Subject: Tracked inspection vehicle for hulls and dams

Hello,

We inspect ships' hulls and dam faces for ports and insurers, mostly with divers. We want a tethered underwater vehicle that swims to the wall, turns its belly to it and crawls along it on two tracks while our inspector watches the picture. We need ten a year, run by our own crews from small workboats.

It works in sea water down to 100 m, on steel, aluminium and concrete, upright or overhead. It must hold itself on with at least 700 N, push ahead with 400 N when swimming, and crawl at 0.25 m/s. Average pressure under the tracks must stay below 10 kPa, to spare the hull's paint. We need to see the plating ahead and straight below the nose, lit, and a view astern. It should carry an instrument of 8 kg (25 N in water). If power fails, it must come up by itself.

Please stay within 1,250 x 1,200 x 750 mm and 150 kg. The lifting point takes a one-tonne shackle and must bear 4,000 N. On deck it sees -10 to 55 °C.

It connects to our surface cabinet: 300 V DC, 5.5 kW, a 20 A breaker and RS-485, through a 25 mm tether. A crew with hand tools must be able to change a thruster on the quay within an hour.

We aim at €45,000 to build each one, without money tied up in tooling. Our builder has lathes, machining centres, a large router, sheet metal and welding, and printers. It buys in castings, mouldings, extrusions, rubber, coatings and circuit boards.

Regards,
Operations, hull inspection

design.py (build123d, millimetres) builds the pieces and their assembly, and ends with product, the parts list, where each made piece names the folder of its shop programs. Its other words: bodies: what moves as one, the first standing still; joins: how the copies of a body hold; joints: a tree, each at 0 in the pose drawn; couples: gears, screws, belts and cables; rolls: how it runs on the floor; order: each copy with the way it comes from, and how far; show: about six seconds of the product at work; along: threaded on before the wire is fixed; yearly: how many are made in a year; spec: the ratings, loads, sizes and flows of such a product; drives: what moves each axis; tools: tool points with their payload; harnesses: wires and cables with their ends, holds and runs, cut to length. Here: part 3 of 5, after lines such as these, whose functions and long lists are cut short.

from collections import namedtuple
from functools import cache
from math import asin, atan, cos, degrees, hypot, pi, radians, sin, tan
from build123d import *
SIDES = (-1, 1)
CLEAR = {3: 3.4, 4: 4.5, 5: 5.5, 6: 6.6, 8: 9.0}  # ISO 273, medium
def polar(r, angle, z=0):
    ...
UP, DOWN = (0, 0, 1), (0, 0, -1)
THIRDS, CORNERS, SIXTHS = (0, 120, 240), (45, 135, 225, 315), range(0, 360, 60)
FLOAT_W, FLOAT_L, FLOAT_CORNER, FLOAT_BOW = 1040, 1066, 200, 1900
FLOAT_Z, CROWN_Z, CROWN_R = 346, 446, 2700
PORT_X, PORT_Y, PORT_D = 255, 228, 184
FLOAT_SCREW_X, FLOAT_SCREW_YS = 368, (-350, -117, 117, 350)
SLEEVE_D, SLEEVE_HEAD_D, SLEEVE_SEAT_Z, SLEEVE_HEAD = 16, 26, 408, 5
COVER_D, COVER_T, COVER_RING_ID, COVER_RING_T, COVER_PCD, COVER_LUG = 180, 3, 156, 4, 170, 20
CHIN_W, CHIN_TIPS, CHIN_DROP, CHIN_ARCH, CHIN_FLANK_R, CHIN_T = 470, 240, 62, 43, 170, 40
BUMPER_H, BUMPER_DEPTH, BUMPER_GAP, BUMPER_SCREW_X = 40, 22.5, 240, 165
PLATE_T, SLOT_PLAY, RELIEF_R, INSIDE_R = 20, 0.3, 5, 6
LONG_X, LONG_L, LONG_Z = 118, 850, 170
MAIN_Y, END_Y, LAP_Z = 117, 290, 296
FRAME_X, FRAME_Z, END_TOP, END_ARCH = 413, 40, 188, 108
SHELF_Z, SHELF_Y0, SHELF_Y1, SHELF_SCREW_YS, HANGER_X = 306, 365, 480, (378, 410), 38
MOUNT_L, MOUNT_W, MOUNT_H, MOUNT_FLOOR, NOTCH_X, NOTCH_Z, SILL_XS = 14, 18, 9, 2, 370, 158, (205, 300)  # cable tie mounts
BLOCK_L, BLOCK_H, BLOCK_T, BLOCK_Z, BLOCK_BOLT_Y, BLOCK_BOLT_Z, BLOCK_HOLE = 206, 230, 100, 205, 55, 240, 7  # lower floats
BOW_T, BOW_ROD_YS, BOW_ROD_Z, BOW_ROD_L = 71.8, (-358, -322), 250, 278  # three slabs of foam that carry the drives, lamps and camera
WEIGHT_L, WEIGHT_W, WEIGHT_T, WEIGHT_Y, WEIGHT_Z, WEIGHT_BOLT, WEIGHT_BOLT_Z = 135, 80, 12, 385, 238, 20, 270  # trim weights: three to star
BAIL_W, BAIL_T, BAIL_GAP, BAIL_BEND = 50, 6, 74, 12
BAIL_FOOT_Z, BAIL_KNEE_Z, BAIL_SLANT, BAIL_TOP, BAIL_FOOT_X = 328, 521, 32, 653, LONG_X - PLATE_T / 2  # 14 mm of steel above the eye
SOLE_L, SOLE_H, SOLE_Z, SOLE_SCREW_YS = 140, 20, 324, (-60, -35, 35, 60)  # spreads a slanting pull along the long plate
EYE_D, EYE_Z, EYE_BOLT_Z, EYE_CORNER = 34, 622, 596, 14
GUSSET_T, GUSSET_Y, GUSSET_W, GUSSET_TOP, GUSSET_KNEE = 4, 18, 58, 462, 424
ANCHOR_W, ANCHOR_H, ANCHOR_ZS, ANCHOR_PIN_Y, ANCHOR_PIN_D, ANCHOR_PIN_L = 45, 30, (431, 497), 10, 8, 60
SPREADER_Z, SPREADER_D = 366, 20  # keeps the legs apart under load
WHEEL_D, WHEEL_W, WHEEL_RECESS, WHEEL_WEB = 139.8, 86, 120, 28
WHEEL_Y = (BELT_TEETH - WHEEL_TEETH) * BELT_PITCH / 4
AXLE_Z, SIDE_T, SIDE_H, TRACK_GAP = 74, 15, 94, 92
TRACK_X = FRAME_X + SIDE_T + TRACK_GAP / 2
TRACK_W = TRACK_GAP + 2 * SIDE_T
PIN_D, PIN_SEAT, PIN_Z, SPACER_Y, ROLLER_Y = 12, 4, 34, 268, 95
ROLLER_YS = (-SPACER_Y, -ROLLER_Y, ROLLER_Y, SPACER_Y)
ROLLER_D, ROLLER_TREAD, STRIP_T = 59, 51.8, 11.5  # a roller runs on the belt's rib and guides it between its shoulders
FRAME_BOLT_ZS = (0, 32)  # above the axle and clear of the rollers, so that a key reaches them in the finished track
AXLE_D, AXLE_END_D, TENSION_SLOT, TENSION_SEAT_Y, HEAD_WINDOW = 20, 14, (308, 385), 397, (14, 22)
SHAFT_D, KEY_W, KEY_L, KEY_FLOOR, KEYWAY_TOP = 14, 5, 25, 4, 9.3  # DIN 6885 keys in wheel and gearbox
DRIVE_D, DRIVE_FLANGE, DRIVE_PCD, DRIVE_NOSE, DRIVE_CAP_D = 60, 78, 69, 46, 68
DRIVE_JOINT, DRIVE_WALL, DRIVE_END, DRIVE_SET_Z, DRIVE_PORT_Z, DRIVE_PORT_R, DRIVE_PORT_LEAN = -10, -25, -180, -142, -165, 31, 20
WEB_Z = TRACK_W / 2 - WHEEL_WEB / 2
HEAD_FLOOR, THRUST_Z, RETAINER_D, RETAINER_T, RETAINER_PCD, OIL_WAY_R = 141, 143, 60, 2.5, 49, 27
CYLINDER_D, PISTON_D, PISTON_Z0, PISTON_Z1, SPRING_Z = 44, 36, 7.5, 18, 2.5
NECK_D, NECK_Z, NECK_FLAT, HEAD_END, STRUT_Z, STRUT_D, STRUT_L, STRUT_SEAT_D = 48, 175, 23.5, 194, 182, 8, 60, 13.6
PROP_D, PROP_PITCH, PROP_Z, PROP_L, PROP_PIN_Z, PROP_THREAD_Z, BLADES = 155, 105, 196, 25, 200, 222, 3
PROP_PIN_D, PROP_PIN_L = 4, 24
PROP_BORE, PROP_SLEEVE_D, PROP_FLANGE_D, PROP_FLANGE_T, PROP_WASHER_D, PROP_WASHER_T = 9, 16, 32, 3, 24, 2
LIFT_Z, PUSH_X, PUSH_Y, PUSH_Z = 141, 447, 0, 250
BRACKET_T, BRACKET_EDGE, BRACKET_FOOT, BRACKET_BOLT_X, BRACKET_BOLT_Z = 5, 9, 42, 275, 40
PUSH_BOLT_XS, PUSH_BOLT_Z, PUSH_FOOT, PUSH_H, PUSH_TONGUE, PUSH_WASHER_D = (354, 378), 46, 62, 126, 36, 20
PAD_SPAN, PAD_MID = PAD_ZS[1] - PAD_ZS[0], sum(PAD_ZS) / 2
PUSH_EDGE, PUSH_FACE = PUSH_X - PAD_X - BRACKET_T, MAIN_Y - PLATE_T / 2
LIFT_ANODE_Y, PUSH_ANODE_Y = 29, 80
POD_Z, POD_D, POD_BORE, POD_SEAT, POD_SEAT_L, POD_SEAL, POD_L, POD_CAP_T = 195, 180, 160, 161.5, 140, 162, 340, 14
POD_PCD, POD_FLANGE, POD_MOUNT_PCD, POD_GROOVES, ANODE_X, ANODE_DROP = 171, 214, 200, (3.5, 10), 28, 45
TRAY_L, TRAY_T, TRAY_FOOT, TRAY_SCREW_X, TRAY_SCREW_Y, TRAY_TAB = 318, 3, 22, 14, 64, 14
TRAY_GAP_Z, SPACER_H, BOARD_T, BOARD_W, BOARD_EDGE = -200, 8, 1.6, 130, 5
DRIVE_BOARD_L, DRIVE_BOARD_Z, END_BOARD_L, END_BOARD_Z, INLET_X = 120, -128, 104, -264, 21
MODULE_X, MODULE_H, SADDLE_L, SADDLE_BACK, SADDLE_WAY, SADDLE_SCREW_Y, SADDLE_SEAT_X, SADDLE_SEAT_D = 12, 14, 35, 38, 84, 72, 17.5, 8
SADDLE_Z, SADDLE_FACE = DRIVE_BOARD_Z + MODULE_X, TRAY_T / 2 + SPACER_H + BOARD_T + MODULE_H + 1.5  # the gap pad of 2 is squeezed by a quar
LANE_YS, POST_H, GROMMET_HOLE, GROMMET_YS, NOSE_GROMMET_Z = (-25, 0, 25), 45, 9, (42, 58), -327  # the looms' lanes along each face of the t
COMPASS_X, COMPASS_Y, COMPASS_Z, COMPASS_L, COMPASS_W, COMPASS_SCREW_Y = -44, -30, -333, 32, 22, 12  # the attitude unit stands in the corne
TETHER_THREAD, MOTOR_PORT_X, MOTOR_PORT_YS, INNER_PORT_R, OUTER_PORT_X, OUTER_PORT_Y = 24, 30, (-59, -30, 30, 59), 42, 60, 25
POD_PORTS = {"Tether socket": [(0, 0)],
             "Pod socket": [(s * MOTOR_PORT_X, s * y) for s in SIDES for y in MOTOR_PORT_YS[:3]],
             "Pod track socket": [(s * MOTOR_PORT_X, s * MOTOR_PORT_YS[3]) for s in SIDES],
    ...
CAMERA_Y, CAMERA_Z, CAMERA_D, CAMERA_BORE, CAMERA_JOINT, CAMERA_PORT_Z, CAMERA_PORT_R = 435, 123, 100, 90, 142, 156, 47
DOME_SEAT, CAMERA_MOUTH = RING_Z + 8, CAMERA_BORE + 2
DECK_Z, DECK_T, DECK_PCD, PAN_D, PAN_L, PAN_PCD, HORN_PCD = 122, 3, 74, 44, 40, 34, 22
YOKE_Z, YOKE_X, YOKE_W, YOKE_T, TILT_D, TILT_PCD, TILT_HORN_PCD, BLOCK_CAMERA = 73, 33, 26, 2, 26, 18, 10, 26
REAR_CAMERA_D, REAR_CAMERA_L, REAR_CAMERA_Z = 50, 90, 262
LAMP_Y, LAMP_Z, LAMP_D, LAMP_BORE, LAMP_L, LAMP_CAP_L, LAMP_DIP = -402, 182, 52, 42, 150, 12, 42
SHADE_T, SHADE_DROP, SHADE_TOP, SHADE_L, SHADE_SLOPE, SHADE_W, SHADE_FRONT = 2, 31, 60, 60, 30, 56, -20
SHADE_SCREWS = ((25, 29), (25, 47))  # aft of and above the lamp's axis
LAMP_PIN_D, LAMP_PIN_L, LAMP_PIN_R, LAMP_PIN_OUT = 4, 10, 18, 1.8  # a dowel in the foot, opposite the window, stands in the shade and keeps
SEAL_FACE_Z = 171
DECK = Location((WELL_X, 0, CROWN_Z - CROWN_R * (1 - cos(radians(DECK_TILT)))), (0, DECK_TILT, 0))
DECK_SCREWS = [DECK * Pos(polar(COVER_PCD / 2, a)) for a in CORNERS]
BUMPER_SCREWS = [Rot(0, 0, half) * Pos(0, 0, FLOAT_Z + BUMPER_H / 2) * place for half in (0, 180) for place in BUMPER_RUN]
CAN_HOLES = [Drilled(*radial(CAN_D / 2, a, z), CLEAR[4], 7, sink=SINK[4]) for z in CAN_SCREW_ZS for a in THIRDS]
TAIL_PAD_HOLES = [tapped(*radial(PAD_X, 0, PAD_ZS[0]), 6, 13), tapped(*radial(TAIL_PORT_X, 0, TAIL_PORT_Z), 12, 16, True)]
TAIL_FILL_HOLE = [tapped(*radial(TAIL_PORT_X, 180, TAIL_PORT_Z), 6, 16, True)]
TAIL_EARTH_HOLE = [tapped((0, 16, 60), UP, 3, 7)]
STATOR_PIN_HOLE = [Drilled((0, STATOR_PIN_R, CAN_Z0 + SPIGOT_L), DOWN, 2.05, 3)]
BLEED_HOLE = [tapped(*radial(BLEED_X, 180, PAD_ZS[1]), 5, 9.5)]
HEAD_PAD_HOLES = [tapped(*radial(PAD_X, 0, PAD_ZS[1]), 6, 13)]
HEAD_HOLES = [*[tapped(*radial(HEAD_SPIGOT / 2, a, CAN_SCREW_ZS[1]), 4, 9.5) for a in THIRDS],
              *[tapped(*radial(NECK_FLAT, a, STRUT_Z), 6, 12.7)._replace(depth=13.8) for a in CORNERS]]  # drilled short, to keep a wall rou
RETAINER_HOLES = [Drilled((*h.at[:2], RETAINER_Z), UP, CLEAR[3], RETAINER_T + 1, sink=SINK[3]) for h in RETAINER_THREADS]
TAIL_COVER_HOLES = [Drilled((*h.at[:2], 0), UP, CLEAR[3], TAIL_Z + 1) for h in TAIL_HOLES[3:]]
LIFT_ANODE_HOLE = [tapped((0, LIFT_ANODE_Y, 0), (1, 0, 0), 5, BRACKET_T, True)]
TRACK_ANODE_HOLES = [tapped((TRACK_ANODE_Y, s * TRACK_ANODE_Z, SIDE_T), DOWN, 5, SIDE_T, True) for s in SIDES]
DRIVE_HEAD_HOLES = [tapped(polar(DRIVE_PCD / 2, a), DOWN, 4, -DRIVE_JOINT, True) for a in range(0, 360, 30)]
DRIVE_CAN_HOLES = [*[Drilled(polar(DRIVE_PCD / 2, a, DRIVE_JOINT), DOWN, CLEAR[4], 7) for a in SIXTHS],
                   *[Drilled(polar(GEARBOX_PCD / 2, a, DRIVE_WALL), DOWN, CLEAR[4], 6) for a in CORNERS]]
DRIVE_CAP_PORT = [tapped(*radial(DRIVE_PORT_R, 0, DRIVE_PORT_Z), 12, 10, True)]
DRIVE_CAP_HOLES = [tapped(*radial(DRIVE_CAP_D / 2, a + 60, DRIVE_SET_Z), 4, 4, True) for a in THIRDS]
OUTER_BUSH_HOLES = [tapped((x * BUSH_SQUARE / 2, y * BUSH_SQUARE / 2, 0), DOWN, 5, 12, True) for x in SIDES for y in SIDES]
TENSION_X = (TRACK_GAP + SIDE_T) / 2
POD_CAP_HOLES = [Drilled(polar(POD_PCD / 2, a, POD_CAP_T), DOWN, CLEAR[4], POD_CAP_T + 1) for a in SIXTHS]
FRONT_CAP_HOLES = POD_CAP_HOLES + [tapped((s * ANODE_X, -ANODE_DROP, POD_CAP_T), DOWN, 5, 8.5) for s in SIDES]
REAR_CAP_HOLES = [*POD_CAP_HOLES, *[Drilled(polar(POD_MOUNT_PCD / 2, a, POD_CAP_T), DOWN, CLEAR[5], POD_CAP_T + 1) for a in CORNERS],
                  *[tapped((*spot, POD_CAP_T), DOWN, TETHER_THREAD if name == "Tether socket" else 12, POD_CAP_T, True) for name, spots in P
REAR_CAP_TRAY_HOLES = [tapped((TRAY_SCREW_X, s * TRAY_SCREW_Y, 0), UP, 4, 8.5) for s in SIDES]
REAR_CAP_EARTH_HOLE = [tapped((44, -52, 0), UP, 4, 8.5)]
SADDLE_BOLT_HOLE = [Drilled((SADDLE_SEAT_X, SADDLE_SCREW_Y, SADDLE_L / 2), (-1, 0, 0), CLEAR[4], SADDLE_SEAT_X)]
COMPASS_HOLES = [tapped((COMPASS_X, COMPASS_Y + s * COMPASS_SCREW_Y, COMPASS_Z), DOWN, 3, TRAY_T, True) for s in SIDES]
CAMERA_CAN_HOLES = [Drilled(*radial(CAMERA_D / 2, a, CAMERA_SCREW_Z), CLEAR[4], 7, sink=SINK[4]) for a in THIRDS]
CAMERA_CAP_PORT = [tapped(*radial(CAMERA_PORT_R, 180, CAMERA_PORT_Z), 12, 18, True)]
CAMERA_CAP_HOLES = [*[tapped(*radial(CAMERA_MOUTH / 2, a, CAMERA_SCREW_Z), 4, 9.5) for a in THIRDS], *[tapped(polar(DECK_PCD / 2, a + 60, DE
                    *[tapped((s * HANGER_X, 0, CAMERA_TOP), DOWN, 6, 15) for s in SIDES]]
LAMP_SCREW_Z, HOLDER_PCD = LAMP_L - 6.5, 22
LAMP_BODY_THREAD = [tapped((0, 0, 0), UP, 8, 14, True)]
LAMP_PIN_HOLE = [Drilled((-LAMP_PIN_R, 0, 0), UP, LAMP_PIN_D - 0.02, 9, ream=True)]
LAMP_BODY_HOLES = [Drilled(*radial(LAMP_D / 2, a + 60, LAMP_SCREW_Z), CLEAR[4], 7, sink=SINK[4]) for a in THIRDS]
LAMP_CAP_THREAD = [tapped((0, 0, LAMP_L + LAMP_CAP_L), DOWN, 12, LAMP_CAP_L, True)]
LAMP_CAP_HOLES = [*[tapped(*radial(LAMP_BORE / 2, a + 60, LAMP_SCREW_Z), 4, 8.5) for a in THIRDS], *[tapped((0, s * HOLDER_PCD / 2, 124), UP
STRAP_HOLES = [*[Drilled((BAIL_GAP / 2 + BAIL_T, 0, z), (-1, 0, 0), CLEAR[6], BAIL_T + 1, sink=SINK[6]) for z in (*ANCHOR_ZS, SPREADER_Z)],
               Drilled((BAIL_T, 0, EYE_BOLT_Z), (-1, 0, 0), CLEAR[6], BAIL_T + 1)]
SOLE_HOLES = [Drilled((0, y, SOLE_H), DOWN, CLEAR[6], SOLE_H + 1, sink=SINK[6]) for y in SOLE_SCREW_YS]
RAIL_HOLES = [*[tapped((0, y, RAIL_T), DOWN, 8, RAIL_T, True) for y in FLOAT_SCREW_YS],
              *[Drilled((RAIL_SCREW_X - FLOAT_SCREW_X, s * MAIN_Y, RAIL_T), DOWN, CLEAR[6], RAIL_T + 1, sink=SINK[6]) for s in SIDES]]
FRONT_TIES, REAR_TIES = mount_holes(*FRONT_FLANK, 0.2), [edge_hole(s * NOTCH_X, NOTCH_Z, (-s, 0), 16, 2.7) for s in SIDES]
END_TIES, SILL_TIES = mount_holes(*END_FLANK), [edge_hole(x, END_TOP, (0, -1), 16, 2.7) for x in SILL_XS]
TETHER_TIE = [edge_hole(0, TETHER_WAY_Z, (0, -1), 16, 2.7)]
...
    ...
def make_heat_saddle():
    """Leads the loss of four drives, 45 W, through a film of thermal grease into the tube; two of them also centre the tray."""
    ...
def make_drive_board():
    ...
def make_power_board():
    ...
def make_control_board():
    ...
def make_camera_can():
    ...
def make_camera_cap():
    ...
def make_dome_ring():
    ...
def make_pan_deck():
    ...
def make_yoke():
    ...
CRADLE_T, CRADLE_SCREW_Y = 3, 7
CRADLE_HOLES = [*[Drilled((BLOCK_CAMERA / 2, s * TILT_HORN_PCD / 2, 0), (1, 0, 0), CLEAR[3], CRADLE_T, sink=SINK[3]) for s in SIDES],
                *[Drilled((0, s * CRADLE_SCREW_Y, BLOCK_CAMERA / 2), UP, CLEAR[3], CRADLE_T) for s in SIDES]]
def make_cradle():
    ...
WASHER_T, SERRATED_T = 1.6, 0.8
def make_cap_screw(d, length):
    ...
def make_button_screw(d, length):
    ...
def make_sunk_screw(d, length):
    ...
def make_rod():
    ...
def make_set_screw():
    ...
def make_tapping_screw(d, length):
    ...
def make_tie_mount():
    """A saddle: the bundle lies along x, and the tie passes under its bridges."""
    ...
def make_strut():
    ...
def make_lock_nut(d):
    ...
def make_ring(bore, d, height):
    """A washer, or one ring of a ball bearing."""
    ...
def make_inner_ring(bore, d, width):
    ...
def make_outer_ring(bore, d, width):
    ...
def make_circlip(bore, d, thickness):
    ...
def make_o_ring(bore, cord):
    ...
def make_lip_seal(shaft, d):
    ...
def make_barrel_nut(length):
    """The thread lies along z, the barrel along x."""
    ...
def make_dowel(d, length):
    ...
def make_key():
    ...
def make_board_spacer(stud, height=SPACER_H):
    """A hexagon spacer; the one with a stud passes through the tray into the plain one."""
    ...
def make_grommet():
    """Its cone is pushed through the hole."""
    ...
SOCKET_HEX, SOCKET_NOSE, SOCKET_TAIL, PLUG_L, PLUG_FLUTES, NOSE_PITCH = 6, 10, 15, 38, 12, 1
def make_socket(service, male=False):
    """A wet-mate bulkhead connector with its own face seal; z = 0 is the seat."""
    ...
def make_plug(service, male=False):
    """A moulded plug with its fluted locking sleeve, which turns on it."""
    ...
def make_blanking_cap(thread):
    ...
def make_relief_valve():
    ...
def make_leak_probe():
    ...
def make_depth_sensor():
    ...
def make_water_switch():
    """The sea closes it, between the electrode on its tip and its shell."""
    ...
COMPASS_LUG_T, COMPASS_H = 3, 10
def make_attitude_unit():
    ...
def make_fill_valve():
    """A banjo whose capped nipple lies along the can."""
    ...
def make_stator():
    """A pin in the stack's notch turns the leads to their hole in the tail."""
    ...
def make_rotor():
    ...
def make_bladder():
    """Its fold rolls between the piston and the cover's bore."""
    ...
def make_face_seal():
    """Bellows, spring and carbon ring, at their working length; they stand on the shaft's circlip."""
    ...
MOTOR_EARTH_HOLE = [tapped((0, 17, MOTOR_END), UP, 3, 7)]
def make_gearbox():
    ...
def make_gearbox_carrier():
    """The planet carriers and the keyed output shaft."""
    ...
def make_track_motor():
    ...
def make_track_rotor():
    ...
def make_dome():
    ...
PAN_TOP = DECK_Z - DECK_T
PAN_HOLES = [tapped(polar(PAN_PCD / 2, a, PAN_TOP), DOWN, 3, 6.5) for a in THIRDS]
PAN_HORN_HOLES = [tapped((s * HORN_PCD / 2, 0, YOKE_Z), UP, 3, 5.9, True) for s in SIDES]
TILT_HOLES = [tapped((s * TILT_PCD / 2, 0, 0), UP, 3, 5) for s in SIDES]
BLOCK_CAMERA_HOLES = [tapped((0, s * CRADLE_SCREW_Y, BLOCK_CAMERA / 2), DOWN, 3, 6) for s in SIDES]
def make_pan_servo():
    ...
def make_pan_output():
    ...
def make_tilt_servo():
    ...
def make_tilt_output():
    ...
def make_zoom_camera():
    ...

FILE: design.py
@cache
def make_lamp_holder():
    with BuildPart() as part:
        with BuildSketch(Plane.XY.offset(118)):
            Circle(15)
            round_holes(CLEAR[3], [(0, s * HOLDER_PCD / 2) for s in SIDES])
        extrude(amount=6)
        with Locations([(s * 3.175, 0, 118) for s in SIDES]):  # GX6.35
            Cylinder(0.6, 10, mode=Mode.SUBTRACT)
    return part.part


@cache
def make_bulb():
    with BuildPart() as part:
        turn([(0, 62), (18, 62, 0, 8), (18, 102), (12, 108), (12, 118), (0, 118)])
        with Locations([(s * 3.175, 0, 118) for s in SIDES]):
            Cylinder(0.6, 9.6)
    return part.part


@cache
def make_gap_pad():
    with BuildPart() as part:
        Box(2, 117, SADDLE_L, align=(Align.MAX, Align.CENTER, Align.MIN))
    return part.part


@cache
def make_anode(d, height):
    return turned_piece([(CLEAR[5], 0), (d, 0), (d - 6, height, 0, 4), (12, height), (12, height - 6), (CLEAR[5], height - 6)])


# ======== Where the copies stand
def at(x=0, y=0, z=0, up=UP, x_dir=None):
    """A place whose z axis points along up."""
    return Plane((x, y, z), x_dir=x_dir or ((0, 1, 0) if abs(Vector(up).X) > 0.999 else (1, 0, 0) if abs(Vector(up).X) < 0.001 else (0, 0, 1)), z_dir=up).location


def within(frames, *places):
    return [frame * place for frame in frames for place in places]


def over(holes, lift=0):
    """The places of screws whose heads bear lift outside the mouths of these holes."""
    return [at(*(Vector(h.at) - Vector(h.along) * lift), up=-Vector(h.along)) for h in holes]


def barrels(bolts):
    return [at(*seat, up=b.along, x_dir=UP) for b, seat in zip(bolts, barrel_seats(bolts))]


def cross_plate(y):
    return at(0, y + PLATE_T / 2, 0, up=(0, -1, 0))


def outboard(s, x, y=0, z=AXLE_Z, x_dir=(0, 1, 0)):
    return at(s * x, y, z, up=(s, 0, 0), x_dir=x_dir)


def inboard(s, x, y=0, z=AXLE_Z):
    return at(s * x, y, z, up=(-s, 0, 0))


HERE, HALF_TURNS = Location(), [Rot(0, 0, a) for a in (0, 180)]
FRONT, REAR, END = cross_plate(-MAIN_Y), cross_plate(MAIN_Y), cross_plate(-END_Y)
OUTRIGGERS = [HALF_TURNS[1] * END, cross_plate(END_Y)]
TIE_MOUNTS = [*[arm * place for place in over(SILL_TIES) for arm in OUTRIGGERS], *within(within([REAR], *over(REAR_TIES)), Rot(0, 0, 90)),
              *within([FRONT], *over(FRONT_TIES)), *within([END], *over(END_TIES)), *within(within([REAR], *over(TETHER_TIE)), Rot(0, 0, 90))]
LONGS = [at(s * LONG_X - PLATE_T / 2, up=(1, 0, 0)) for s in SIDES]
WEIGHT_STACKS = ((-1, 3), (1, 1))
SHELVES = within(HALF_TURNS[::-1], Pos(0, 0, SHELF_Z))
RAILS = within(HALF_TURNS, Pos(FLOAT_SCREW_X, 0, RAIL_Z))
CLAMP = at(0, CAMERA_Y + PLATE_T / 2, REAR_CAMERA_Z, up=(0, -1, 0))
ANCHORS = [Pos(0, 0, ANCHOR_ZS[0]), at(z=ANCHOR_ZS[1], up=DOWN)]
SOLES = within(HALF_TURNS, Pos(LONG_X, 0, SOLE_Z))
LONG_OUT, INNER_X, OUTER_X = LONG_X + PLATE_T / 2, TRACK_X - TRACK_GAP / 2, TRACK_X + TRACK_GAP / 2
PINS = [(y, AXLE_Z - PIN_Z) for y in ROLLER_YS] + [(s * SPACER_Y, AXLE_Z + PIN_Z) for s in SIDES]
DRIVES = [outboard(s, FRAME_X, -WHEEL_Y, x_dir=UP) for s in SIDES]
DRIVE_CAPS = [drive * Rot(0, 0, -s * DRIVE_PORT_LEAN) for s, drive in zip(SIDES, DRIVES)]
IDLERS = [outboard(s, TRACK_X, WHEEL_Y, x_dir=(0, -1, 0)) for s in SIDES]
LIFT_CORNERS = [(s, e) for e in SIDES for s in SIDES]
THRUSTERS = [at(s * PORT_X, e * PORT_Y, LIFT_Z, x_dir=(s, 0, 0)) for s, e in LIFT_CORNERS] + [at(s * PUSH_X, PUSH_Y, PUSH_Z, (0, 1, 0), (-s, 0, 0)) for s in SIDES]
THRUSTER_NAMES = ("starboard bow", "port bow", "starboard stern", "port stern", "starboard main", "port main")
PROPELLERS = ("Right propeller-1", "Left propeller-1", "Left propeller-2", "Right propeller-2", "Right propeller-3", "Left propeller-3")
POD = at(0, MAIN_Y + PLATE_T / 2, POD_Z, up=(0, 1, 0))
POD_FRONT = POD * at(z=-POD_L, up=DOWN)
SADDLES = within([POD * Pos(0, 0, SADDLE_Z - SADDLE_L / 2)], *HALF_TURNS)
CAMERA = Pos(0, -CAMERA_Y, CAMERA_Z)
TILT = CAMERA * at(YOKE_X, up=(-1, 0, 0), x_dir=UP)
LAMPS = [outboard(s, LONG_OUT + SHADE_T, LAMP_Y, LAMP_Z, x_dir=(0, -cos(radians(LAMP_DIP)), -sin(radians(LAMP_DIP)))) for s in SIDES]


def on_tray(s, y, z, lift=0):
    """A place on the tray's starboard or port face; a board's x axis points to the rear cap."""
    return POD * at(s * (TRAY_T / 2 + lift), y, z, up=(s, 0, 0), x_dir=UP)


LOOM_MOUNTS = [on_tray(s, -s * y, z, lift) for z, lift in ((SADDLE_Z, SADDLE_BACK - TRAY_T / 2), (TRAY_GAP_Z, POST_H)) for s in SIDES for y in LANE_YS]
PLACES = {
    "Float": [HERE],
    "Chin": within(HALF_TURNS, at(0, CHIN_T - FLOAT_L / 2, FLOAT_Z, up=(0, -1, 0))),
    "Bumper": within(HALF_TURNS, Pos(0, 0, FLOAT_Z + BUMPER_H / 2)),
    "Bumper screw": within(BUMPER_SCREWS, Pos(0, 0, 8)),
    "Float sleeve": [Pos(x, y, FLOAT_Z) for x, y in FLOAT_SCREWS],
    "Float washer": [Pos(x, y, SLEEVE_SEAT_Z + SLEEVE_HEAD) for x, y in FLOAT_SCREWS],
    "Float rail": RAILS,
    "Rail screw": within(RAILS, *over(RAIL_HOLES[-2:], -0.08)),
    "Deck insert": DECK_SCREWS,
    "Deck cover": [DECK],
    "Deck ring": [DECK * Pos(0, 0, COVER_T)],
    "Deck screw": within(DECK_SCREWS, Pos(0, 0, COVER_T + COVER_RING_T)),
    "Front cross plate": [FRONT],
    "Rear cross plate": [REAR],
    "End cross plate": [END],
    "Outrigger": OUTRIGGERS,
    "Long plate": LONGS,
    "Camera shelf": SHELVES,
    "Front barrel nut": within([FRONT], *barrels(MAIN_PLATE_BOLTS)),
    "Rear barrel nut": within([REAR], *barrels(MAIN_PLATE_BOLTS)),
    "End barrel nut": within([END], *barrels(TRACK_BOLTS)),
    "Outrigger barrel nut": within(OUTRIGGERS, *barrels(TRACK_BOLTS[2:])),
    "Long barrel nut": within(LONGS, *barrels(LONG_PLATE_BOLTS)),
    "Shelf barrel nut": within(SHELVES, *barrels(SHELF_BOLTS)),
    "Clamp barrel nut": within([CLAMP], *barrels(CLAMP_BOLTS)),
    "Lap washer": [Pos(s * LONG_X, e * MAIN_Y, LAP_SEAT_Z) for s, e in LIFT_CORNERS],
    "Keel washer": [at(s * LONG_X, e * END_Y, END_ARCH, up=DOWN) for s, e in LIFT_CORNERS],
    "Shelf washer": within(SHELVES, *over(SHELF_BOLTS, PLATE_T)),
    "Tie mount": TIE_MOUNTS,
    "Mount screw": within(TIE_MOUNTS, Pos(0, 0, MOUNT_FLOOR)),
    "Lower float": [at(s * (LONG_OUT + BLOCK_T / 2) - BLOCK_T / 2, 0, BLOCK_Z, up=(1, 0, 0)) for s in SIDES],
    "Block washer": [outboard(s, LONG_OUT + BLOCK_T, e * BLOCK_BOLT_Y, BLOCK_BOLT_Z) for s, e in LIFT_CORNERS],
    "Block nut": [inboard(s, SHELF_HALF, e * BLOCK_BOLT_Y, BLOCK_BOLT_Z) for s, e in LIFT_CORNERS],
    "Bow float": [at((k - 1.5) * BOW_T, up=(1, 0, 0)) for k in range(3)],
    "Bow rod": [outboard(1, BOW_ROD_L / 2, y, BOW_ROD_Z) for y in BOW_ROD_YS],
    "Rod washer": [outboard(s, LONG_OUT, y, BOW_ROD_Z) for s in SIDES for y in BOW_ROD_YS],
    "Trim weight": [outboard(s, LONG_OUT + k * WEIGHT_T, WEIGHT_Y, WEIGHT_Z, UP) for s, count in WEIGHT_STACKS for k in range(count)],
    "Stack washer": [inboard(-1, SHELF_HALF, WEIGHT_Y + e * WEIGHT_BOLT, WEIGHT_BOLT_Z) for e in SIDES],
    "Weight washer": [inboard(1, SHELF_HALF, WEIGHT_Y + e * WEIGHT_BOLT, WEIGHT_BOLT_Z) for e in SIDES],
    "Weight nut": [outboard(s, LONG_OUT + count * WEIGHT_T, WEIGHT_Y + e * WEIGHT_BOLT, WEIGHT_BOLT_Z) for s, count in WEIGHT_STACKS for e in SIDES],
    "Bail strap": HALF_TURNS,
    "Bail gusset": within(HALF_TURNS, *[at(BAIL_GAP / 2 + BAIL_T, s * GUSSET_Y + GUSSET_T / 2, BAIL_FOOT_Z + BAIL_T, up=(0, -1, 0)) for s in SIDES]),
    "Anchor block": ANCHORS,
    "Bail spreader": [at(z=SPREADER_Z, up=(1, 0, 0))],
    "Anchor pin": [Pos(0, s * ANCHOR_PIN_Y, (sum(ANCHOR_ZS) - ANCHOR_PIN_L) / 2) for s in SIDES],
    "Anchor screw": within(HALF_TURNS, *over(STRAP_HOLES[:3], -0.08)),
    "Eye screw": [at(BAIL_T, 0, EYE_BOLT_Z, up=(1, 0, 0))],
    "Eye washer": [at(-BAIL_T, 0, EYE_BOLT_Z, up=(-1, 0, 0))],
    "Bail sole": SOLES,
    "Bail screw": within(SOLES, *over(SOLE_HOLES, -0.08)),
    "Inner track plate": [inboard(s, INNER_X) for s in SIDES],
    "Outer track plate": [outboard(s, OUTER_X) for s in SIDES],
    "Track washer": [outboard(s, INNER_X, y, AXLE_Z + z) for s in SIDES for y in CROSS_YS for z in FRAME_BOLT_ZS],
    "Track pin": [outboard(s, TRACK_X, y, z) for s in SIDES for y, z in PINS],
    "Pin screw": [inboard(s, FRAME_X, y, z) for s in SIDES for y, z in PINS],
    "Side washer": [outboard(s, OUTER_X + SIDE_T, y, z) for s in SIDES for y, z in PINS if abs(y) == SPACER_Y],
    "Roller": [outboard(s, TRACK_X, y, AXLE_Z - PIN_Z) for s in SIDES for y in ROLLER_YS],
    "Wear strip": [at(s * x - STRIP_T / 2, 0, AXLE_Z - PIN_Z, up=(1, 0, 0)) for x in (INNER_X + STRIP_T / 2, OUTER_X - STRIP_T / 2) for s in SIDES],
    "Drive wheel": within(DRIVES, Pos(0, 0, TRACK_W / 2)),
    "Wheel key": within(DRIVES, at(KEY_FLOOR, 0, TRACK_W / 2, up=(1, 0, 0), x_dir=UP)),
    "Wheel circlip": within(DRIVES, Pos(0, 0, WEB_Z + WHEEL_WEB + 0.05)),
    "Idler": IDLERS,
    "Idler bush": within(IDLERS, *[at(z=s * WHEEL_WEB / 2, up=(0, 0, s)) for s in SIDES]),
    "Idler axle": IDLERS,
    "Tension screw": [at(s * (TRACK_X + e * TENSION_X), TENSION_SEAT_Y, AXLE_Z, (0, 1, 0)) for s, e in LIFT_CORNERS],
    "Belt": [outboard(s, TRACK_X) for s in SIDES],
    "Outer bush": [outboard(s, OUTER_X, -WHEEL_Y) for s in SIDES],
    "Bush screw": within([outboard(s, OUTER_X, -WHEEL_Y) for s in SIDES], *over(OUTER_BUSH_HOLES, SIDE_T)),
    **dict.fromkeys(("Drive head", "Drive can", "Drive shaft", "Bearing spacer", "Gearbox", "Gearbox carrier", "Track motor", "Track rotor"), DRIVES),
    **dict.fromkeys(("Drive bearing inner", "Drive bearing outer"), within(DRIVES, HERE, Pos(0, 0, 10))),
    "Drive shaft circlip": within(DRIVES, Pos(0, 0, 20.05)),
    "Drive seal": within(DRIVES, Pos(0, 0, 30), Pos(0, 0, 37)),
    "Drive head O-ring": within(DRIVES, Pos(0, 0, -15.7)),
    "Drive cap O-ring": within(DRIVES, Pos(0, 0, -148.5)),
    "Gearbox screw": within(DRIVES, *over(DRIVE_CAN_HOLES[6:])),
    "Flange screw": within(DRIVES, *[at(*polar(DRIVE_PCD / 2, a, DRIVE_JOINT - 6), up=DOWN) for a in SIXTHS]),
    "Drive screw": within(DRIVES, *over(DRIVE_HEAD_HOLES[1::2], SIDE_T)),
    "Drive cap": DRIVE_CAPS,
    "Cap set screw": within(DRIVE_CAPS, *over(DRIVE_CAP_HOLES)),
    "Drive socket": within(DRIVE_CAPS, *over(DRIVE_CAP_PORT)),
    **dict.fromkeys(("Thruster can", "Thruster tail", "Thruster head", "Tail cover", "Thruster shaft", "Stator", "Rotor", "Bladder", "Piston", "Face seal"), THRUSTERS),
    "Piston spring": within(THRUSTERS, Pos(0, 0, SPRING_Z)),
    "Seal seat": within(THRUSTERS, Pos(0, 0, SEAL_FACE_Z)),
    "Stator pin": within(THRUSTERS, *over(STATOR_PIN_HOLE, -3)),
    "Bleed screw": within(THRUSTERS, *over(BLEED_HOLE)),
    "Lift duct": within(THRUSTERS[:4], Rot(0, 0, CORNERS[0])),
    "Main duct": within(THRUSTERS[4:], Rot(0, 0, CORNERS[0])),
    **{hand: [t * Pos(0, 0, PROP_Z) for t, name in zip(THRUSTERS, PROPELLERS) if name.startswith(hand)] for hand in ("Right propeller", "Left propeller")},
    **dict.fromkeys(("Thrust bearing inner", "Thrust bearing outer"), within(THRUSTERS, Pos(0, 0, THRUST_Z))),
    **dict.fromkeys(("Tail bearing inner", "Tail bearing outer"), within(THRUSTERS, Pos(0, 0, 67))),
    "Bearing retainer": THRUSTERS,
    "Retainer screw": within(THRUSTERS, *over(RETAINER_HOLES, -0.09)),
    "Shaft circlip": within(THRUSTERS, Pos(0, 0, 155.05)),
    "Shaft seal": within(THRUSTERS, Pos(0, 0, 187)),
    "Tail O-ring": within(THRUSTERS, Pos(0, 0, 75.1)),
    "Head O-ring": within(THRUSTERS, Pos(0, 0, 136.9)),
    "Can screw": within(THRUSTERS, *over(CAN_HOLES, -0.12)),
    "Cover screw": within(THRUSTERS, *over(TAIL_COVER_HOLES)),
    "Drive pin": within(THRUSTERS, at(-PROP_PIN_L / 2, 0, PROP_PIN_Z, up=(1, 0, 0))),
    "Propeller sleeve": within(THRUSTERS, Pos(0, 0, PROP_Z)),
    "Propeller washer": within(THRUSTERS, Pos(0, 0, PROP_Z + PROP_L)),
    "Strut": within(THRUSTERS, *over(HEAD_HOLES[3:], STRUT_L)),
    "Earth screw": within(THRUSTERS, *over(TAIL_EARTH_HOLE)) + within(DRIVES, *over(MOTOR_EARTH_HOLE)),
    "Fill valve": within(THRUSTERS, *over(TAIL_FILL_HOLE)),
    "Thruster socket": within(THRUSTERS, *over(TAIL_PAD_HOLES[1:])),
    "Pad screw": within(THRUSTERS, *over(TAIL_PAD_HOLES[:1] + HEAD_PAD_HOLES, BRACKET_T)),
    "Lift bracket": [at(s * BRACKET_X, e * (MAIN_Y + PLATE_T / 2), LIFT_Z + PAD_MID, (0, 0, -s * e), (-s, 0, 0)) for s, e in LIFT_CORNERS],
    "Bracket washer": [at(s * BRACKET_BOLT_X, e * (MAIN_Y - PLATE_T / 2), LIFT_Z + PAD_MID + h * BRACKET_BOLT_Z, (0, -e, 0)) for s, e in LIFT_CORNERS for h in SIDES],
    "Push bracket": [at(s * (PUSH_EDGE + BRACKET_T), PUSH_FACE, PUSH_Z, (0, 0, s), (-s, 0, 0)) for s in SIDES],
    "Push screw": [at(s * x, PUSH_FACE - BRACKET_T, PUSH_Z + z, (0, -1, 0)) for s in SIDES for x, z in PUSH_BOLTS],
    "Push washer": [at(s * x, PUSH_FACE + PLATE_T, PUSH_Z + z, (0, 1, 0)) for s in SIDES for x, z in PUSH_BOLTS],
    "Pod tube": [POD],
    "Pod rear cap": [POD],
    "Pod front cap": [POD_FRONT],
    "Pod O-ring": within([POD, POD_FRONT], *[Pos(0, 0, -z - 2.1) for z in POD_GROOVES]),
    "Pod cap washer": within([POD, POD_FRONT], *over(POD_CAP_HOLES)),

    "Pod screw": within([POD], *over(REAR_CAP_HOLES[6:10])),
    "Pod washer": within([POD], *[at(*polar(POD_MOUNT_PCD / 2, a, -PLATE_T), up=DOWN) for a in CORNERS]),
    **{name: [POD * Pos(*spot, POD_CAP_T) for spot in spots] for name, spots in POD_PORTS.items()},
    "Leak probe": [on_tray(-1, SADDLE_SCREW_Y, TRAY_GAP_Z + 15)],
    "Anode": within([POD_FRONT], *over(FRONT_CAP_HOLES[6:])),
    "Anode screw": within([POD_FRONT], *over(FRONT_CAP_HOLES[6:], 9)),
    "Tray": [POD],
    "Tray washer": within([POD], *over(REAR_CAP_TRAY_HOLES, TRAY_T)),
    "Pod earth washer": within([POD], *over(REAR_CAP_EARTH_HOLE)),
    "Heat saddle": SADDLES,
    "Gap pad": within(SADDLES, Pos(SADDLE_FACE, 0, 0)),
    "Saddle screw": within(SADDLES, *over(SADDLE_BOLT_HOLE)),
    "Stud spacer": [on_tray(-1, y, z) for y, z in TRAY_POSTS],
    "Plain spacer": [on_tray(1, y, z) for y, z in TRAY_POSTS],
    "Backing stud spacer": [on_tray(-1, y, z) for y, z in BACKING_POSTS],
    "Backing spacer": [on_tray(1, y, z) for y, z in BACKING_POSTS],
    "Stud post": [on_tray(-1, y, z) for y, z in LANE_POSTS],
    "Plain post": [on_tray(1, y, z) for y, z in LANE_POSTS],
    "Loom mount": LOOM_MOUNTS,
    "Loom mount screw": within(LOOM_MOUNTS, Pos(0, 0, MOUNT_FLOOR)),
    "Grommet": [on_tray(1, y, z, -TRAY_T / 2) for y, z in GROMMETS],
    "Attitude unit": [POD * Pos(COMPASS_X, COMPASS_Y, COMPASS_Z)],
    "Attitude screw": within([POD], *over(COMPASS_HOLES, COMPASS_LUG_T)),
    "Drive board": [on_tray(s, 0, DRIVE_BOARD_Z, SPACER_H) for s in SIDES],
    "Control board": [on_tray(-1, 0, END_BOARD_Z, SPACER_H)],
    "Power board": [on_tray(1, 0, END_BOARD_Z, SPACER_H)],
    "Board screw": [on_tray(s, y, z, SPACER_H + BOARD_T) for s in SIDES for y, z in TRAY_POSTS],
    **dict.fromkeys(("Camera can", "Camera cap", "Dome", "Dome ring", "Pan servo", "Pan output", "Yoke", "Cradle", "Zoom camera"), [CAMERA]),
    "Tilt servo": [TILT],
    "Tilt output": [TILT],
    "Pan deck": [CAMERA * Pos(0, 0, PAN_TOP)],
    "Pan deck screw": within([CAMERA], *over(CAMERA_CAP_HOLES[3:6], DECK_T)),
    "Pan screw": within([CAMERA], *over(PAN_HOLES, DECK_T)),
    "Yoke screw": within([CAMERA], *over(PAN_HORN_HOLES, YOKE_T)),
    "Tilt screw": within([TILT], *over(TILT_HOLES, YOKE_T)),
    "Cradle screw": within([CAMERA], *over(CRADLE_HOLES[:2], -0.09)),
    "Zoom screw": within([CAMERA], *over(BLOCK_CAMERA_HOLES, CRADLE_T)),
    "Camera cap O-ring": [CAMERA * Pos(0, 0, DECK_Z + 4.9)],
    "Dome O-ring": [CAMERA * Pos(0, 0, DOME_SEAT + 16.3)],
    "Camera can screw": within([CAMERA], *over(CAMERA_CAN_HOLES, -0.12)),
    "Camera socket": within([CAMERA], *over(CAMERA_CAP_PORT)),
    "Camera washer": within([CAMERA], *over(CAMERA_CAP_HOLES[6:], PLATE_T)),
    "Camera clamp": [CLAMP],
    "Hanger washer": within([CLAMP], *over(CLAMP_BOLTS, PLATE_T)),
    "Clamp screw": within([CLAMP], *over(CLAMP_HOLES[2:])),
    "Clamp nut": [CLAMP * at(-18, CLAMP_SCREW_Y, PLATE_T / 2, up=(-1, 0, 0))],
    "Rear camera": [CLAMP * Pos(0, 0, PLATE_T / 2)],
    **dict.fromkeys(("Lamp body", "Lamp cap", "Lamp glass", "Lamp holder", "Bulb"), LAMPS),
    "Lamp O-ring": within(LAMPS, Pos(0, 0, 129.3)),
    "Lamp cushion": within(LAMPS, Pos(0, 0, 15.5)),
    "Holder screw": within(LAMPS, *over(LAMP_CAP_HOLES[3:], 6)),
    "Lamp cap screw": within(LAMPS, *over(LAMP_BODY_HOLES, -0.12)),
    "Lamp socket": within(LAMPS, *over(LAMP_CAP_THREAD)),
    "Lamp pin": within(LAMPS, *over(LAMP_PIN_HOLE, LAMP_PIN_OUT - LAMP_PIN_L)),
    "Lamp washer": within(LAMPS, *over(LAMP_BODY_THREAD, SHADE_T + PLATE_T)),
    "Starboard shade": [Pos(-LONG_OUT, LAMP_Y, LAMP_Z)],
    "Port shade": [Pos(LONG_OUT, LAMP_Y, LAMP_Z)],
    "Shade screw": [outboard(s, LONG_OUT + SHADE_T, LAMP_Y + y, LAMP_Z + z) for s in SIDES for y, z in SHADE_SCREWS],
}
NUT_WASHERS = {"Rod": WASHER_T, "Pod": 1, "Propeller": PROP_WASHER_T, "Push": WASHER_T, "Eye": WASHER_T}
for name in [n for n in PLACES if n.endswith(" washer") and n.removesuffix(" washer") not in NUT_WASHERS]:
    PLACES[name.replace("washer", "screw")] = within(PLACES[name], Pos(0, 0, SERRATED_T if name.startswith(("Pod", "Tray")) else WASHER_T))
for name, washer in NUT_WASHERS.items():
    PLACES[name + " nut"] = within(PLACES[name + " washer"], Pos(0, 0, washer))
for name in ("Pod", "Pod track", "Pod lamp", "Pod signal", "Thruster", "Drive", "Lamp", "Camera"):
    PLACES[name + " plug"] = within(PLACES[name + " socket"], Pos(0, 0, SOCKET_HEX))
PLACES["Instrument cap"] = [PLACES["Pod signal plug"].pop()]
PLACES["Tether cap"] = within(PLACES["Tether socket"], Pos(0, 0, SOCKET_HEX))
PLACES["Camera plug"].append(PLACES["Rear camera"][0] * Pos(0, 0, REAR_CAMERA_L / 2))
PLACES["Bracket nut"] = within(PLACES["Bracket washer"], at(z=-PLATE_T - BRACKET_T, up=DOWN))
PLACES["Bracket anode"] = within(PLACES["Lift bracket"], *over(LIFT_ANODE_HOLE)) + [inboard(s, PUSH_EDGE, PUSH_ANODE_Y, PUSH_Z) for s in SIDES]
PLACES["Track anode"] = within(PLACES["Inner track plate"], *over(TRACK_ANODE_HOLES))
for name in ("Bracket anode", "Track anode"):
    PLACES[name + " screw"] = within(PLACES[name], Pos(0, 0, 7))


if __name__ == "__main__":
    assembly = Compound(children=[
        *[place * make_front_cross_plate() for place in PLACES["Front cross plate"]],  # Front cross plate
        *[place * make_rear_cross_plate() for place in PLACES["Rear cross plate"]],  # Rear cross plate
        *[place * make_end_cross_plate() for place in PLACES["End cross plate"]],  # End cross plate
        *[place * make_outrigger() for place in PLACES["Outrigger"]],  # Outrigger
        *[place * make_long_plate() for place in PLACES["Long plate"]],  # Long plate
        *[place * make_camera_shelf() for place in PLACES["Camera shelf"]],  # Camera shelf
        *[place * make_barrel_nut(20) for place in PLACES["Front barrel nut"]],  # Front barrel nut
        *[place * make_barrel_nut(20) for place in PLACES["Rear barrel nut"]],  # Rear barrel nut
        *[place * make_barrel_nut(20) for place in PLACES["End barrel nut"]],  # End barrel nut
        *[place * make_barrel_nut(20) for place in PLACES["Outrigger barrel nut"]],  # Outrigger barrel nut
        *[place * make_barrel_nut(20) for place in PLACES["Long barrel nut"]],  # Long barrel nut
        *[place * make_barrel_nut(20) for place in PLACES["Shelf barrel nut"]],  # Shelf barrel nut
        *[place * make_barrel_nut(20) for place in PLACES["Clamp barrel nut"]],  # Clamp barrel nut
        *[place * make_ring(6.4, 12, WASHER_T) for place in PLACES["Lap washer"]],  # Lap washer
        *[place * make_cap_screw(6, 70) for place in PLACES["Lap screw"]],  # Lap screw
        *[place * make_ring(6.4, 12, WASHER_T) for place in PLACES["Keel washer"]],  # Keel washer
        *[place * make_cap_screw(6, 90) for place in PLACES["Keel screw"]],  # Keel screw
        *[place * make_ring(6.4, 12, WASHER_T) for place in PLACES["Shelf washer"]],  # Shelf washer
        *[place * make_cap_screw(6, 50) for place in PLACES["Shelf screw"]],  # Shelf screw
        *[place * make_tie_mount() for place in PLACES["Tie mount"]],  # Tie mount
        *[place * make_tapping_screw(3.5, 16) for place in PLACES["Mount screw"]],  # Mount screw
        *[place * make_lower_float() for place in PLACES["Lower float"]],  # Lower float
        *[place * make_ring(6.4, 30, WASHER_T) for place in PLACES["Block washer"]],  # Block washer
        *[place * make_cap_screw(6, 130) for place in PLACES["Block screw"]],  # Block screw
        *[place * make_lock_nut(6) for place in PLACES["Block nut"]],  # Block nut
        *[place * make_bow_float() for place in PLACES["Bow float"]],  # Bow float
        *[place * make_rod() for place in PLACES["Bow rod"]],  # Bow rod
        *[place * make_ring(6.4, 12, WASHER_T) for place in PLACES["Rod washer"]],  # Rod washer
        *[place * make_lock_nut(6) for place in PLACES["Rod nut"]],  # Rod nut
        *[place * make_trim_weight() for place in PLACES["Trim weight"]],  # Trim weight
        *[place * make_ring(6.4, 12, WASHER_T) for place in PLACES["Stack washer"]],  # Stack washer
        *[place * make_cap_screw(6, 70) for place in PLACES["Stack screw"]],  # Stack screw
        *[place * make_ring(6.4, 12, WASHER_T) for place in PLACES["Weight washer"]],  # Weight washer
        *[place * make_cap_screw(6, 45) for place in PLACES["Weight screw"]],  # Weight screw
        *[place * make_lock_nut(6) for place in PLACES["Weight nut"]],  # Weight nut
        *[place * make_float() for place in PLACES["Float"]],  # Float
        *[place * make_chin() for place in PLACES["Chin"]],  # Chin
        *[place * make_bumper() for place in PLACES["Bumper"]],  # Bumper
        *[place * make_tapping_screw(4.8, 32) for place in PLACES["Bumper screw"]],  # Bumper screw
        *[place * make_float_sleeve() for place in PLACES["Float sleeve"]],  # Float sleeve
        *[place * make_ring(8.4, 16, WASHER_T) for place in PLACES["Float washer"]],  # Float washer
        *[place * make_button_screw(8, 80) for place in PLACES["Float screw"]],  # Float screw
        *[place * make_float_rail() for place in PLACES["Float rail"]],  # Float rail
        *[place * make_sunk_screw(6, 35) for place in PLACES["Rail screw"]],  # Rail screw
        *[place * make_deck_insert() for place in PLACES["Deck insert"]],  # Deck insert
        *[place * make_deck_cover() for place in PLACES["Deck cover"]],  # Deck cover
        *[place * make_deck_ring() for place in PLACES["Deck ring"]],  # Deck ring
        *[place * make_cap_screw(5, 16) for place in PLACES["Deck screw"]],  # Deck screw
        *[place * make_bail_strap() for place in PLACES["Bail strap"]],  # Bail strap
        *[place * make_bail_gusset() for place in PLACES["Bail gusset"]],  # Bail gusset
        *[place * make_bail_sole() for place in PLACES["Bail sole"]],  # Bail sole
        *[place * make_anchor_block() for place in PLACES["Anchor block"]],  # Anchor block
        *[place * make_bail_spreader() for place in PLACES["Bail spreader"]],  # Bail spreader
        *[place * make_dowel(ANCHOR_PIN_D, ANCHOR_PIN_L) for place in PLACES["Anchor pin"]],  # Anchor pin
        *[place * make_sunk_screw(6, 20) for place in PLACES["Anchor screw"]],  # Anchor screw
        *[place * make_cap_screw(6, 25) for place in PLACES["Eye screw"]],  # Eye screw
        *[place * make_ring(6.4, 12, WASHER_T) for place in PLACES["Eye washer"]],  # Eye washer
        *[place * make_lock_nut(6) for place in PLACES["Eye nut"]],  # Eye nut
        *[place * make_sunk_screw(6, 50) for place in PLACES["Bail screw"]],  # Bail screw
        *[place * make_inner_track_plate() for place in PLACES["Inner track plate"]],  # Inner track plate
        *[place * make_outer_track_plate() for place in PLACES["Outer track plate"]],  # Outer track plate
        *[place * make_anode(30, 13) for place in PLACES["Track anode"]],  # Track anode
        *[place * make_cap_screw(5, 16) for place in PLACES["Track anode screw"]],  # Track anode screw
        *[place * make_ring(6.4, 12, WASHER_T) for place in PLACES["Track washer"]],  # Track washer
        *[place * make_cap_screw(6, 45) for place in PLACES["Track screw"]],  # Track screw
        *[place * make_track_pin() for place in PLACES["Track pin"]],  # Track pin
        *[place * make_button_screw(6, 20) for place in PLACES["Pin screw"]],  # Pin screw
        *[place * make_ring(6.4, 12, WASHER_T) for place in PLACES["Side washer"]],  # Side washer
        *[place * make_cap_screw(6, 25) for place in PLACES["Side screw"]],  # Side screw
        *[place * make_roller() for place in PLACES["Roller"]],  # Roller
        *[place * make_wear_strip() for place in PLACES["Wear strip"]],  # Wear strip
        *[place * make_drive_wheel() for place in PLACES["Drive wheel"]],  # Drive wheel
        *[place * make_key() for place in PLACES["Wheel key"]],  # Wheel key
        *[place * make_circlip(13.4, 18, 1) for place in PLACES["Wheel circlip"]],  # Wheel circlip
        *[place * make_idler() for place in PLACES["Idler"]],  # Idler
        *[place * make_idler_bush() for place in PLACES["Idler bush"]],  # Idler bush
        *[place * make_idler_axle() for place in PLACES["Idler axle"]],  # Idler axle
        *[place * make_cap_screw(6, 35) for place in PLACES["Tension screw"]],  # Tension screw
        *[place * make_belt() for place in PLACES["Belt"]],  # Belt
        *[place * make_outer_bush() for place in PLACES["Outer bush"]],  # Outer bush
        *[place * make_button_screw(5, 25) for place in PLACES["Bush screw"]],  # Bush screw
        *[place * make_drive_head() for place in PLACES["Drive head"]],  # Drive head
        *[place * make_drive_can() for place in PLACES["Drive can"]],  # Drive can
        *[place * make_drive_cap() for place in PLACES["Drive cap"]],  # Drive cap
        *[place * make_drive_shaft() for place in PLACES["Drive shaft"]],  # Drive shaft
        *[place * make_gearbox() for place in PLACES["Gearbox"]],  # Gearbox
        *[place * make_gearbox_carrier() for place in PLACES["Gearbox carrier"]],  # Gearbox carrier
        *[place * make_track_motor() for place in PLACES["Track motor"]],  # Track motor
        *[place * make_track_rotor() for place in PLACES["Track rotor"]],  # Track rotor
        *[place * make_inner_ring(17, 35, 10) for place in PLACES["Drive bearing inner"]],  # Drive bearing inner
        *[place * make_outer_ring(17, 35, 10) for place in PLACES["Drive bearing outer"]],  # Drive bearing outer
        *[place * make_bearing_spacer() for place in PLACES["Bearing spacer"]],  # Bearing spacer
        *[place * make_circlip(16.2, 21, 1) for place in PLACES["Drive shaft circlip"]],  # Drive shaft circlip
        *[place * make_lip_seal(17, 30) for place in PLACES["Drive seal"]],  # Drive seal
        *[place * make_o_ring(49, 2) for place in PLACES["Drive head O-ring"]],  # Drive head O-ring
        *[place * make_o_ring(56, 1.5) for place in PLACES["Drive cap O-ring"]],  # Drive cap O-ring
        *[place * make_cap_screw(4, 12) for place in PLACES["Gearbox screw"]],  # Gearbox screw
        *[place * make_cap_screw(4, 12) for place in PLACES["Flange screw"]],  # Flange screw
        *[place * make_button_screw(4, 20) for place in PLACES["Drive screw"]],  # Drive screw
        *[place * make_set_screw() for place in PLACES["Cap set screw"]],  # Cap set screw
        *[place * make_socket("track", male=True) for place in PLACES["Drive socket"]],  # Drive socket
        *[place * make_plug("track") for place in PLACES["Drive plug"]],  # Drive plug
        *[place * make_thruster_can() for place in PLACES["Thruster can"]],  # Thruster can
        *[place * make_thruster_tail() for place in PLACES["Thruster tail"]],  # Thruster tail
        *[place * make_thruster_head() for place in PLACES["Thruster head"]],  # Thruster head
        *[place * make_tail_cover() for place in PLACES["Tail cover"]],  # Tail cover
        *[place * make_thruster_shaft() for place in PLACES["Thruster shaft"]],  # Thruster shaft
        *[place * make_lift_duct() for place in PLACES["Lift duct"]],  # Lift duct
        *[place * make_main_duct() for place in PLACES["Main duct"]],  # Main duct
        *[place * make_right_propeller() for place in PLACES["Right propeller"]],  # Right propeller
        *[place * make_left_propeller() for place in PLACES["Left propeller"]],  # Left propeller
        *[place * make_stator() for place in PLACES["Stator"]],  # Stator
        *[place * make_rotor() for place in PLACES["Rotor"]],  # Rotor
        *[place * make_bladder() for place in PLACES["Bladder"]],  # Bladder
        *[place * make_piston() for place in PLACES["Piston"]],  # Piston
        *[place * make_piston_spring() for place in PLACES["Piston spring"]],  # Piston spring
        *[place * make_face_seal() for place in PLACES["Face seal"]],  # Face seal
        *[place * make_ring(13, 23.06, 6) for place in PLACES["Seal seat"]],  # Seal seat
        *[place * make_dowel(2, 6) for place in PLACES["Stator pin"]],  # Stator pin
        *[place * make_button_screw(5, 8) for place in PLACES["Bleed screw"]],  # Bleed screw
        *[place * make_inner_ring(12, 28, 12) for place in PLACES["Thrust bearing inner"]],  # Thrust bearing inner
        *[place * make_outer_ring(12, 28, 12) for place in PLACES["Thrust bearing outer"]],  # Thrust bearing outer
        *[place * make_inner_ring(10, 22, 6) for place in PLACES["Tail bearing inner"]],  # Tail bearing inner
        *[place * make_outer_ring(10, 22, 6) for place in PLACES["Tail bearing outer"]],  # Tail bearing outer
        *[place * make_bearing_retainer() for place in PLACES["Bearing retainer"]],  # Bearing retainer
        *[place * make_sunk_screw(3, 10) for place in PLACES["Retainer screw"]],  # Retainer screw
        *[place * make_circlip(11.5, 16, 1) for place in PLACES["Shaft circlip"]],  # Shaft circlip
        *[place * make_lip_seal(12, 22) for place in PLACES["Shaft seal"]],  # Shaft seal
        *[place * make_o_ring(70, 2.5) for place in PLACES["Tail O-ring"]],  # Tail O-ring
        *[place * make_o_ring(72, 2.5) for place in PLACES["Head O-ring"]],  # Head O-ring
        *[place * make_sunk_screw(4, 12) for place in PLACES["Can screw"]],  # Can screw
        *[place * make_cap_screw(3, 25) for place in PLACES["Cover screw"]],  # Cover screw
        *[place * make_dowel(PROP_PIN_D, PROP_PIN_L) for place in PLACES["Drive pin"]],  # Drive pin
        *[place * make_propeller_sleeve() for place in PLACES["Propeller sleeve"]],  # Propeller sleeve
        *[place * make_ring(8.4, PROP_WASHER_D, PROP_WASHER_T) for place in PLACES["Propeller washer"]],  # Propeller washer
        *[place * make_lock_nut(8) for place in PLACES["Propeller nut"]],  # Propeller nut
        *[place * make_strut() for place in PLACES["Strut"]],  # Strut
        *[place * make_fill_valve() for place in PLACES["Fill valve"]],  # Fill valve
        *[place * make_socket("thruster", male=True) for place in PLACES["Thruster socket"]],  # Thruster socket
        *[place * make_plug("thruster") for place in PLACES["Thruster plug"]],  # Thruster plug
        *[place * make_cap_screw(3, 6) for place in PLACES["Earth screw"]],  # Earth screw
        *[place * make_cap_screw(6, 16) for place in PLACES["Pad screw"]],  # Pad screw
        *[place * make_lift_bracket() for place in PLACES["Lift bracket"]],  # Lift bracket
        *[place * make_ring(6.4, 12, WASHER_T) for place in PLACES["Bracket washer"]],  # Bracket washer
        *[place * make_cap_screw(6, 35) for place in PLACES["Bracket screw"]],  # Bracket screw
        *[place * make_lock_nut(6) for place in PLACES["Bracket nut"]],  # Bracket nut
        *[place * make_push_bracket() for place in PLACES["Push bracket"]],  # Push bracket
        *[place * make_cap_screw(6, 35) for place in PLACES["Push screw"]],  # Push screw
        *[place * make_ring(6.4, PUSH_WASHER_D, WASHER_T) for place in PLACES["Push washer"]],  # Push washer
        *[place * make_lock_nut(6) for place in PLACES["Push nut"]],  # Push nut
        *[place * make_anode(30, 13) for place in PLACES["Bracket anode"]],  # Bracket anode
        *[place * make_cap_screw(5, 12) for place in PLACES["Bracket anode screw"]],  # Bracket anode screw
        *[place * make_pod_tube() for place in PLACES["Pod tube"]],  # Pod tube
        *[place * make_pod_rear_cap() for place in PLACES["Pod rear cap"]],  # Pod rear cap
        *[place * make_pod_front_cap() for place in PLACES["Pod front cap"]],  # Pod front cap
        *[place * make_o_ring(157, 3) for place in PLACES["Pod O-ring"]],  # Pod O-ring
        *[place * make_ring(4.3, 8, SERRATED_T) for place in PLACES["Pod cap washer"]],  # Pod cap washer
        *[place * make_cap_screw(4, 25) for place in PLACES["Pod cap screw"]],  # Pod cap screw
        *[place * make_cap_screw(5, 45) for place in PLACES["Pod screw"]],  # Pod screw
        *[place * make_ring(5.3, 10, 1) for place in PLACES["Pod washer"]],  # Pod washer
        *[place * make_lock_nut(5) for place in PLACES["Pod nut"]],  # Pod nut
        *[place * make_socket("thruster") for place in PLACES["Pod socket"]],  # Pod socket
        *[place * make_plug("thruster", male=True) for place in PLACES["Pod plug"]],  # Pod plug
        *[place * make_socket("track") for place in PLACES["Pod track socket"]],  # Pod track socket
        *[place * make_plug("track", male=True) for place in PLACES["Pod track plug"]],  # Pod track plug
        *[place * make_socket("lamp") for place in PLACES["Pod lamp socket"]],  # Pod lamp socket
        *[place * make_plug("lamp", male=True) for place in PLACES["Pod lamp plug"]],  # Pod lamp plug
        *[place * make_socket("signal") for place in PLACES["Pod signal socket"]],  # Pod signal socket
        *[place * make_plug("signal", male=True) for place in PLACES["Pod signal plug"]],  # Pod signal plug
        *[place * make_blanking_cap(12) for place in PLACES["Instrument cap"]],  # Instrument cap
        *[place * make_relief_valve() for place in PLACES["Relief valve"]],  # Relief valve
        *[place * make_leak_probe() for place in PLACES["Leak probe"]],  # Leak probe
        *[place * make_socket("tether", male=True) for place in PLACES["Tether socket"]],  # Tether socket
        *[place * make_blanking_cap(TETHER_THREAD) for place in PLACES["Tether cap"]],  # Tether cap
        *[place * make_depth_sensor() for place in PLACES["Depth sensor"]],  # Depth sensor
        *[place * make_water_switch() for place in PLACES["Water switch"]],  # Water switch
        *[place * make_anode(50, 15) for place in PLACES["Anode"]],  # Anode
        *[place * make_cap_screw(5, 16) for place in PLACES["Anode screw"]],  # Anode screw
        *[place * make_tray() for place in PLACES["Tray"]],  # Tray
        *[place * make_ring(4.3, 8, SERRATED_T) for place in PLACES["Tray washer"]],  # Tray washer
        *[place * make_cap_screw(4, 10) for place in PLACES["Tray screw"]],  # Tray screw
        *[place * make_ring(4.3, 8, SERRATED_T) for place in PLACES["Pod earth washer"]],  # Pod earth washer
        *[place * make_cap_screw(4, 8) for place in PLACES["Pod earth screw"]],  # Pod earth screw
        *[place * make_heat_saddle() for place in PLACES["Heat saddle"]],  # Heat saddle
        *[place * make_gap_pad() for place in PLACES["Gap pad"]],  # Gap pad
        *[place * make_cap_screw(4, 25) for place in PLACES["Saddle screw"]],  # Saddle screw
        *[place * make_board_spacer(True) for place in PLACES["Stud spacer"]],  # Stud spacer
        *[place * make_board_spacer(False) for place in PLACES["Plain spacer"]],  # Plain spacer
        *[place * make_board_spacer(True) for place in PLACES["Backing stud spacer"]],  # Backing stud spacer
        *[place * make_board_spacer(False) for place in PLACES["Backing spacer"]],  # Backing spacer
        *[place * make_board_spacer(True, POST_H) for place in PLACES["Stud post"]],  # Stud post
        *[place * make_board_spacer(False, POST_H) for place in PLACES["Plain post"]],  # Plain post
        *[place * make_tie_mount() for place in PLACES["Loom mount"]],  # Loom mount
        *[place * make_button_screw(3, 8) for place in PLACES["Loom mount screw"]],  # Loom mount screw
        *[place * make_grommet() for place in PLACES["Grommet"]],  # Grommet
        *[place * make_attitude_unit() for place in PLACES["Attitude unit"]],  # Attitude unit
        *[place * make_cap_screw(3, 6) for place in PLACES["Attitude screw"]],  # Attitude screw
        *[place * make_drive_board() for place in PLACES["Drive board"]],  # Drive board
        *[place * make_control_board() for place in PLACES["Control board"]],  # Control board
        *[place * make_power_board() for place in PLACES["Power board"]],  # Power board
        *[place * make_cap_screw(3, 6) for place in PLACES["Board screw"]],  # Board screw
        *[place * make_camera_can() for place in PLACES["Camera can"]],  # Camera can
        *[place * make_camera_cap() for place in PLACES["Camera cap"]],  # Camera cap
        *[place * make_dome_ring() for place in PLACES["Dome ring"]],  # Dome ring
        *[place * make_dome() for place in PLACES["Dome"]],  # Dome
        *[place * make_pan_deck() for place in PLACES["Pan deck"]],  # Pan deck
        *[place * make_yoke() for place in PLACES["Yoke"]],  # Yoke
        *[place * make_cradle() for place in PLACES["Cradle"]],  # Cradle
        *[place * make_pan_servo() for place in PLACES["Pan servo"]],  # Pan servo
        *[place * make_pan_output() for place in PLACES["Pan output"]],  # Pan output
        *[place * make_tilt_servo() for place in PLACES["Tilt servo"]],  # Tilt servo
        *[place * make_tilt_output() for place in PLACES["Tilt output"]],  # Tilt output
        *[place * make_zoom_camera() for place in PLACES["Zoom camera"]],  # Zoom camera
        *[place * make_cap_screw(3, 8) for place in PLACES["Pan deck screw"]],  # Pan deck screw
        *[place * make_cap_screw(3, 8) for place in PLACES["Pan screw"]],  # Pan screw
        *[place * make_button_screw(3, 6) for place in PLACES["Yoke screw"]],  # Yoke screw
        *[place * make_button_screw(3, 6) for place in PLACES["Tilt screw"]],  # Tilt screw
        *[place * make_sunk_screw(3, 6) for place in PLACES["Cradle screw"]],  # Cradle screw
        *[place * make_button_screw(3, 8) for place in PLACES["Zoom screw"]],  # Zoom screw
        *[place * make_o_ring(86, 2.5) for place in PLACES["Camera cap O-ring"]],  # Camera cap O-ring
        *[place * make_o_ring(89, 2) for place in PLACES["Dome O-ring"]],  # Dome O-ring
        *[place * make_sunk_screw(4, 12) for place in PLACES["Camera can screw"]],  # Camera can screw
        *[place * make_socket("signal", male=True) for place in PLACES["Camera socket"]],  # Camera socket
        *[place * make_plug("signal") for place in PLACES["Camera plug"]],  # Camera plug
        *[place * make_ring(6.4, 12, WASHER_T) for place in PLACES["Camera washer"]],  # Camera washer
        *[place * make_cap_screw(6, 35) for place in PLACES["Camera screw"]],  # Camera screw
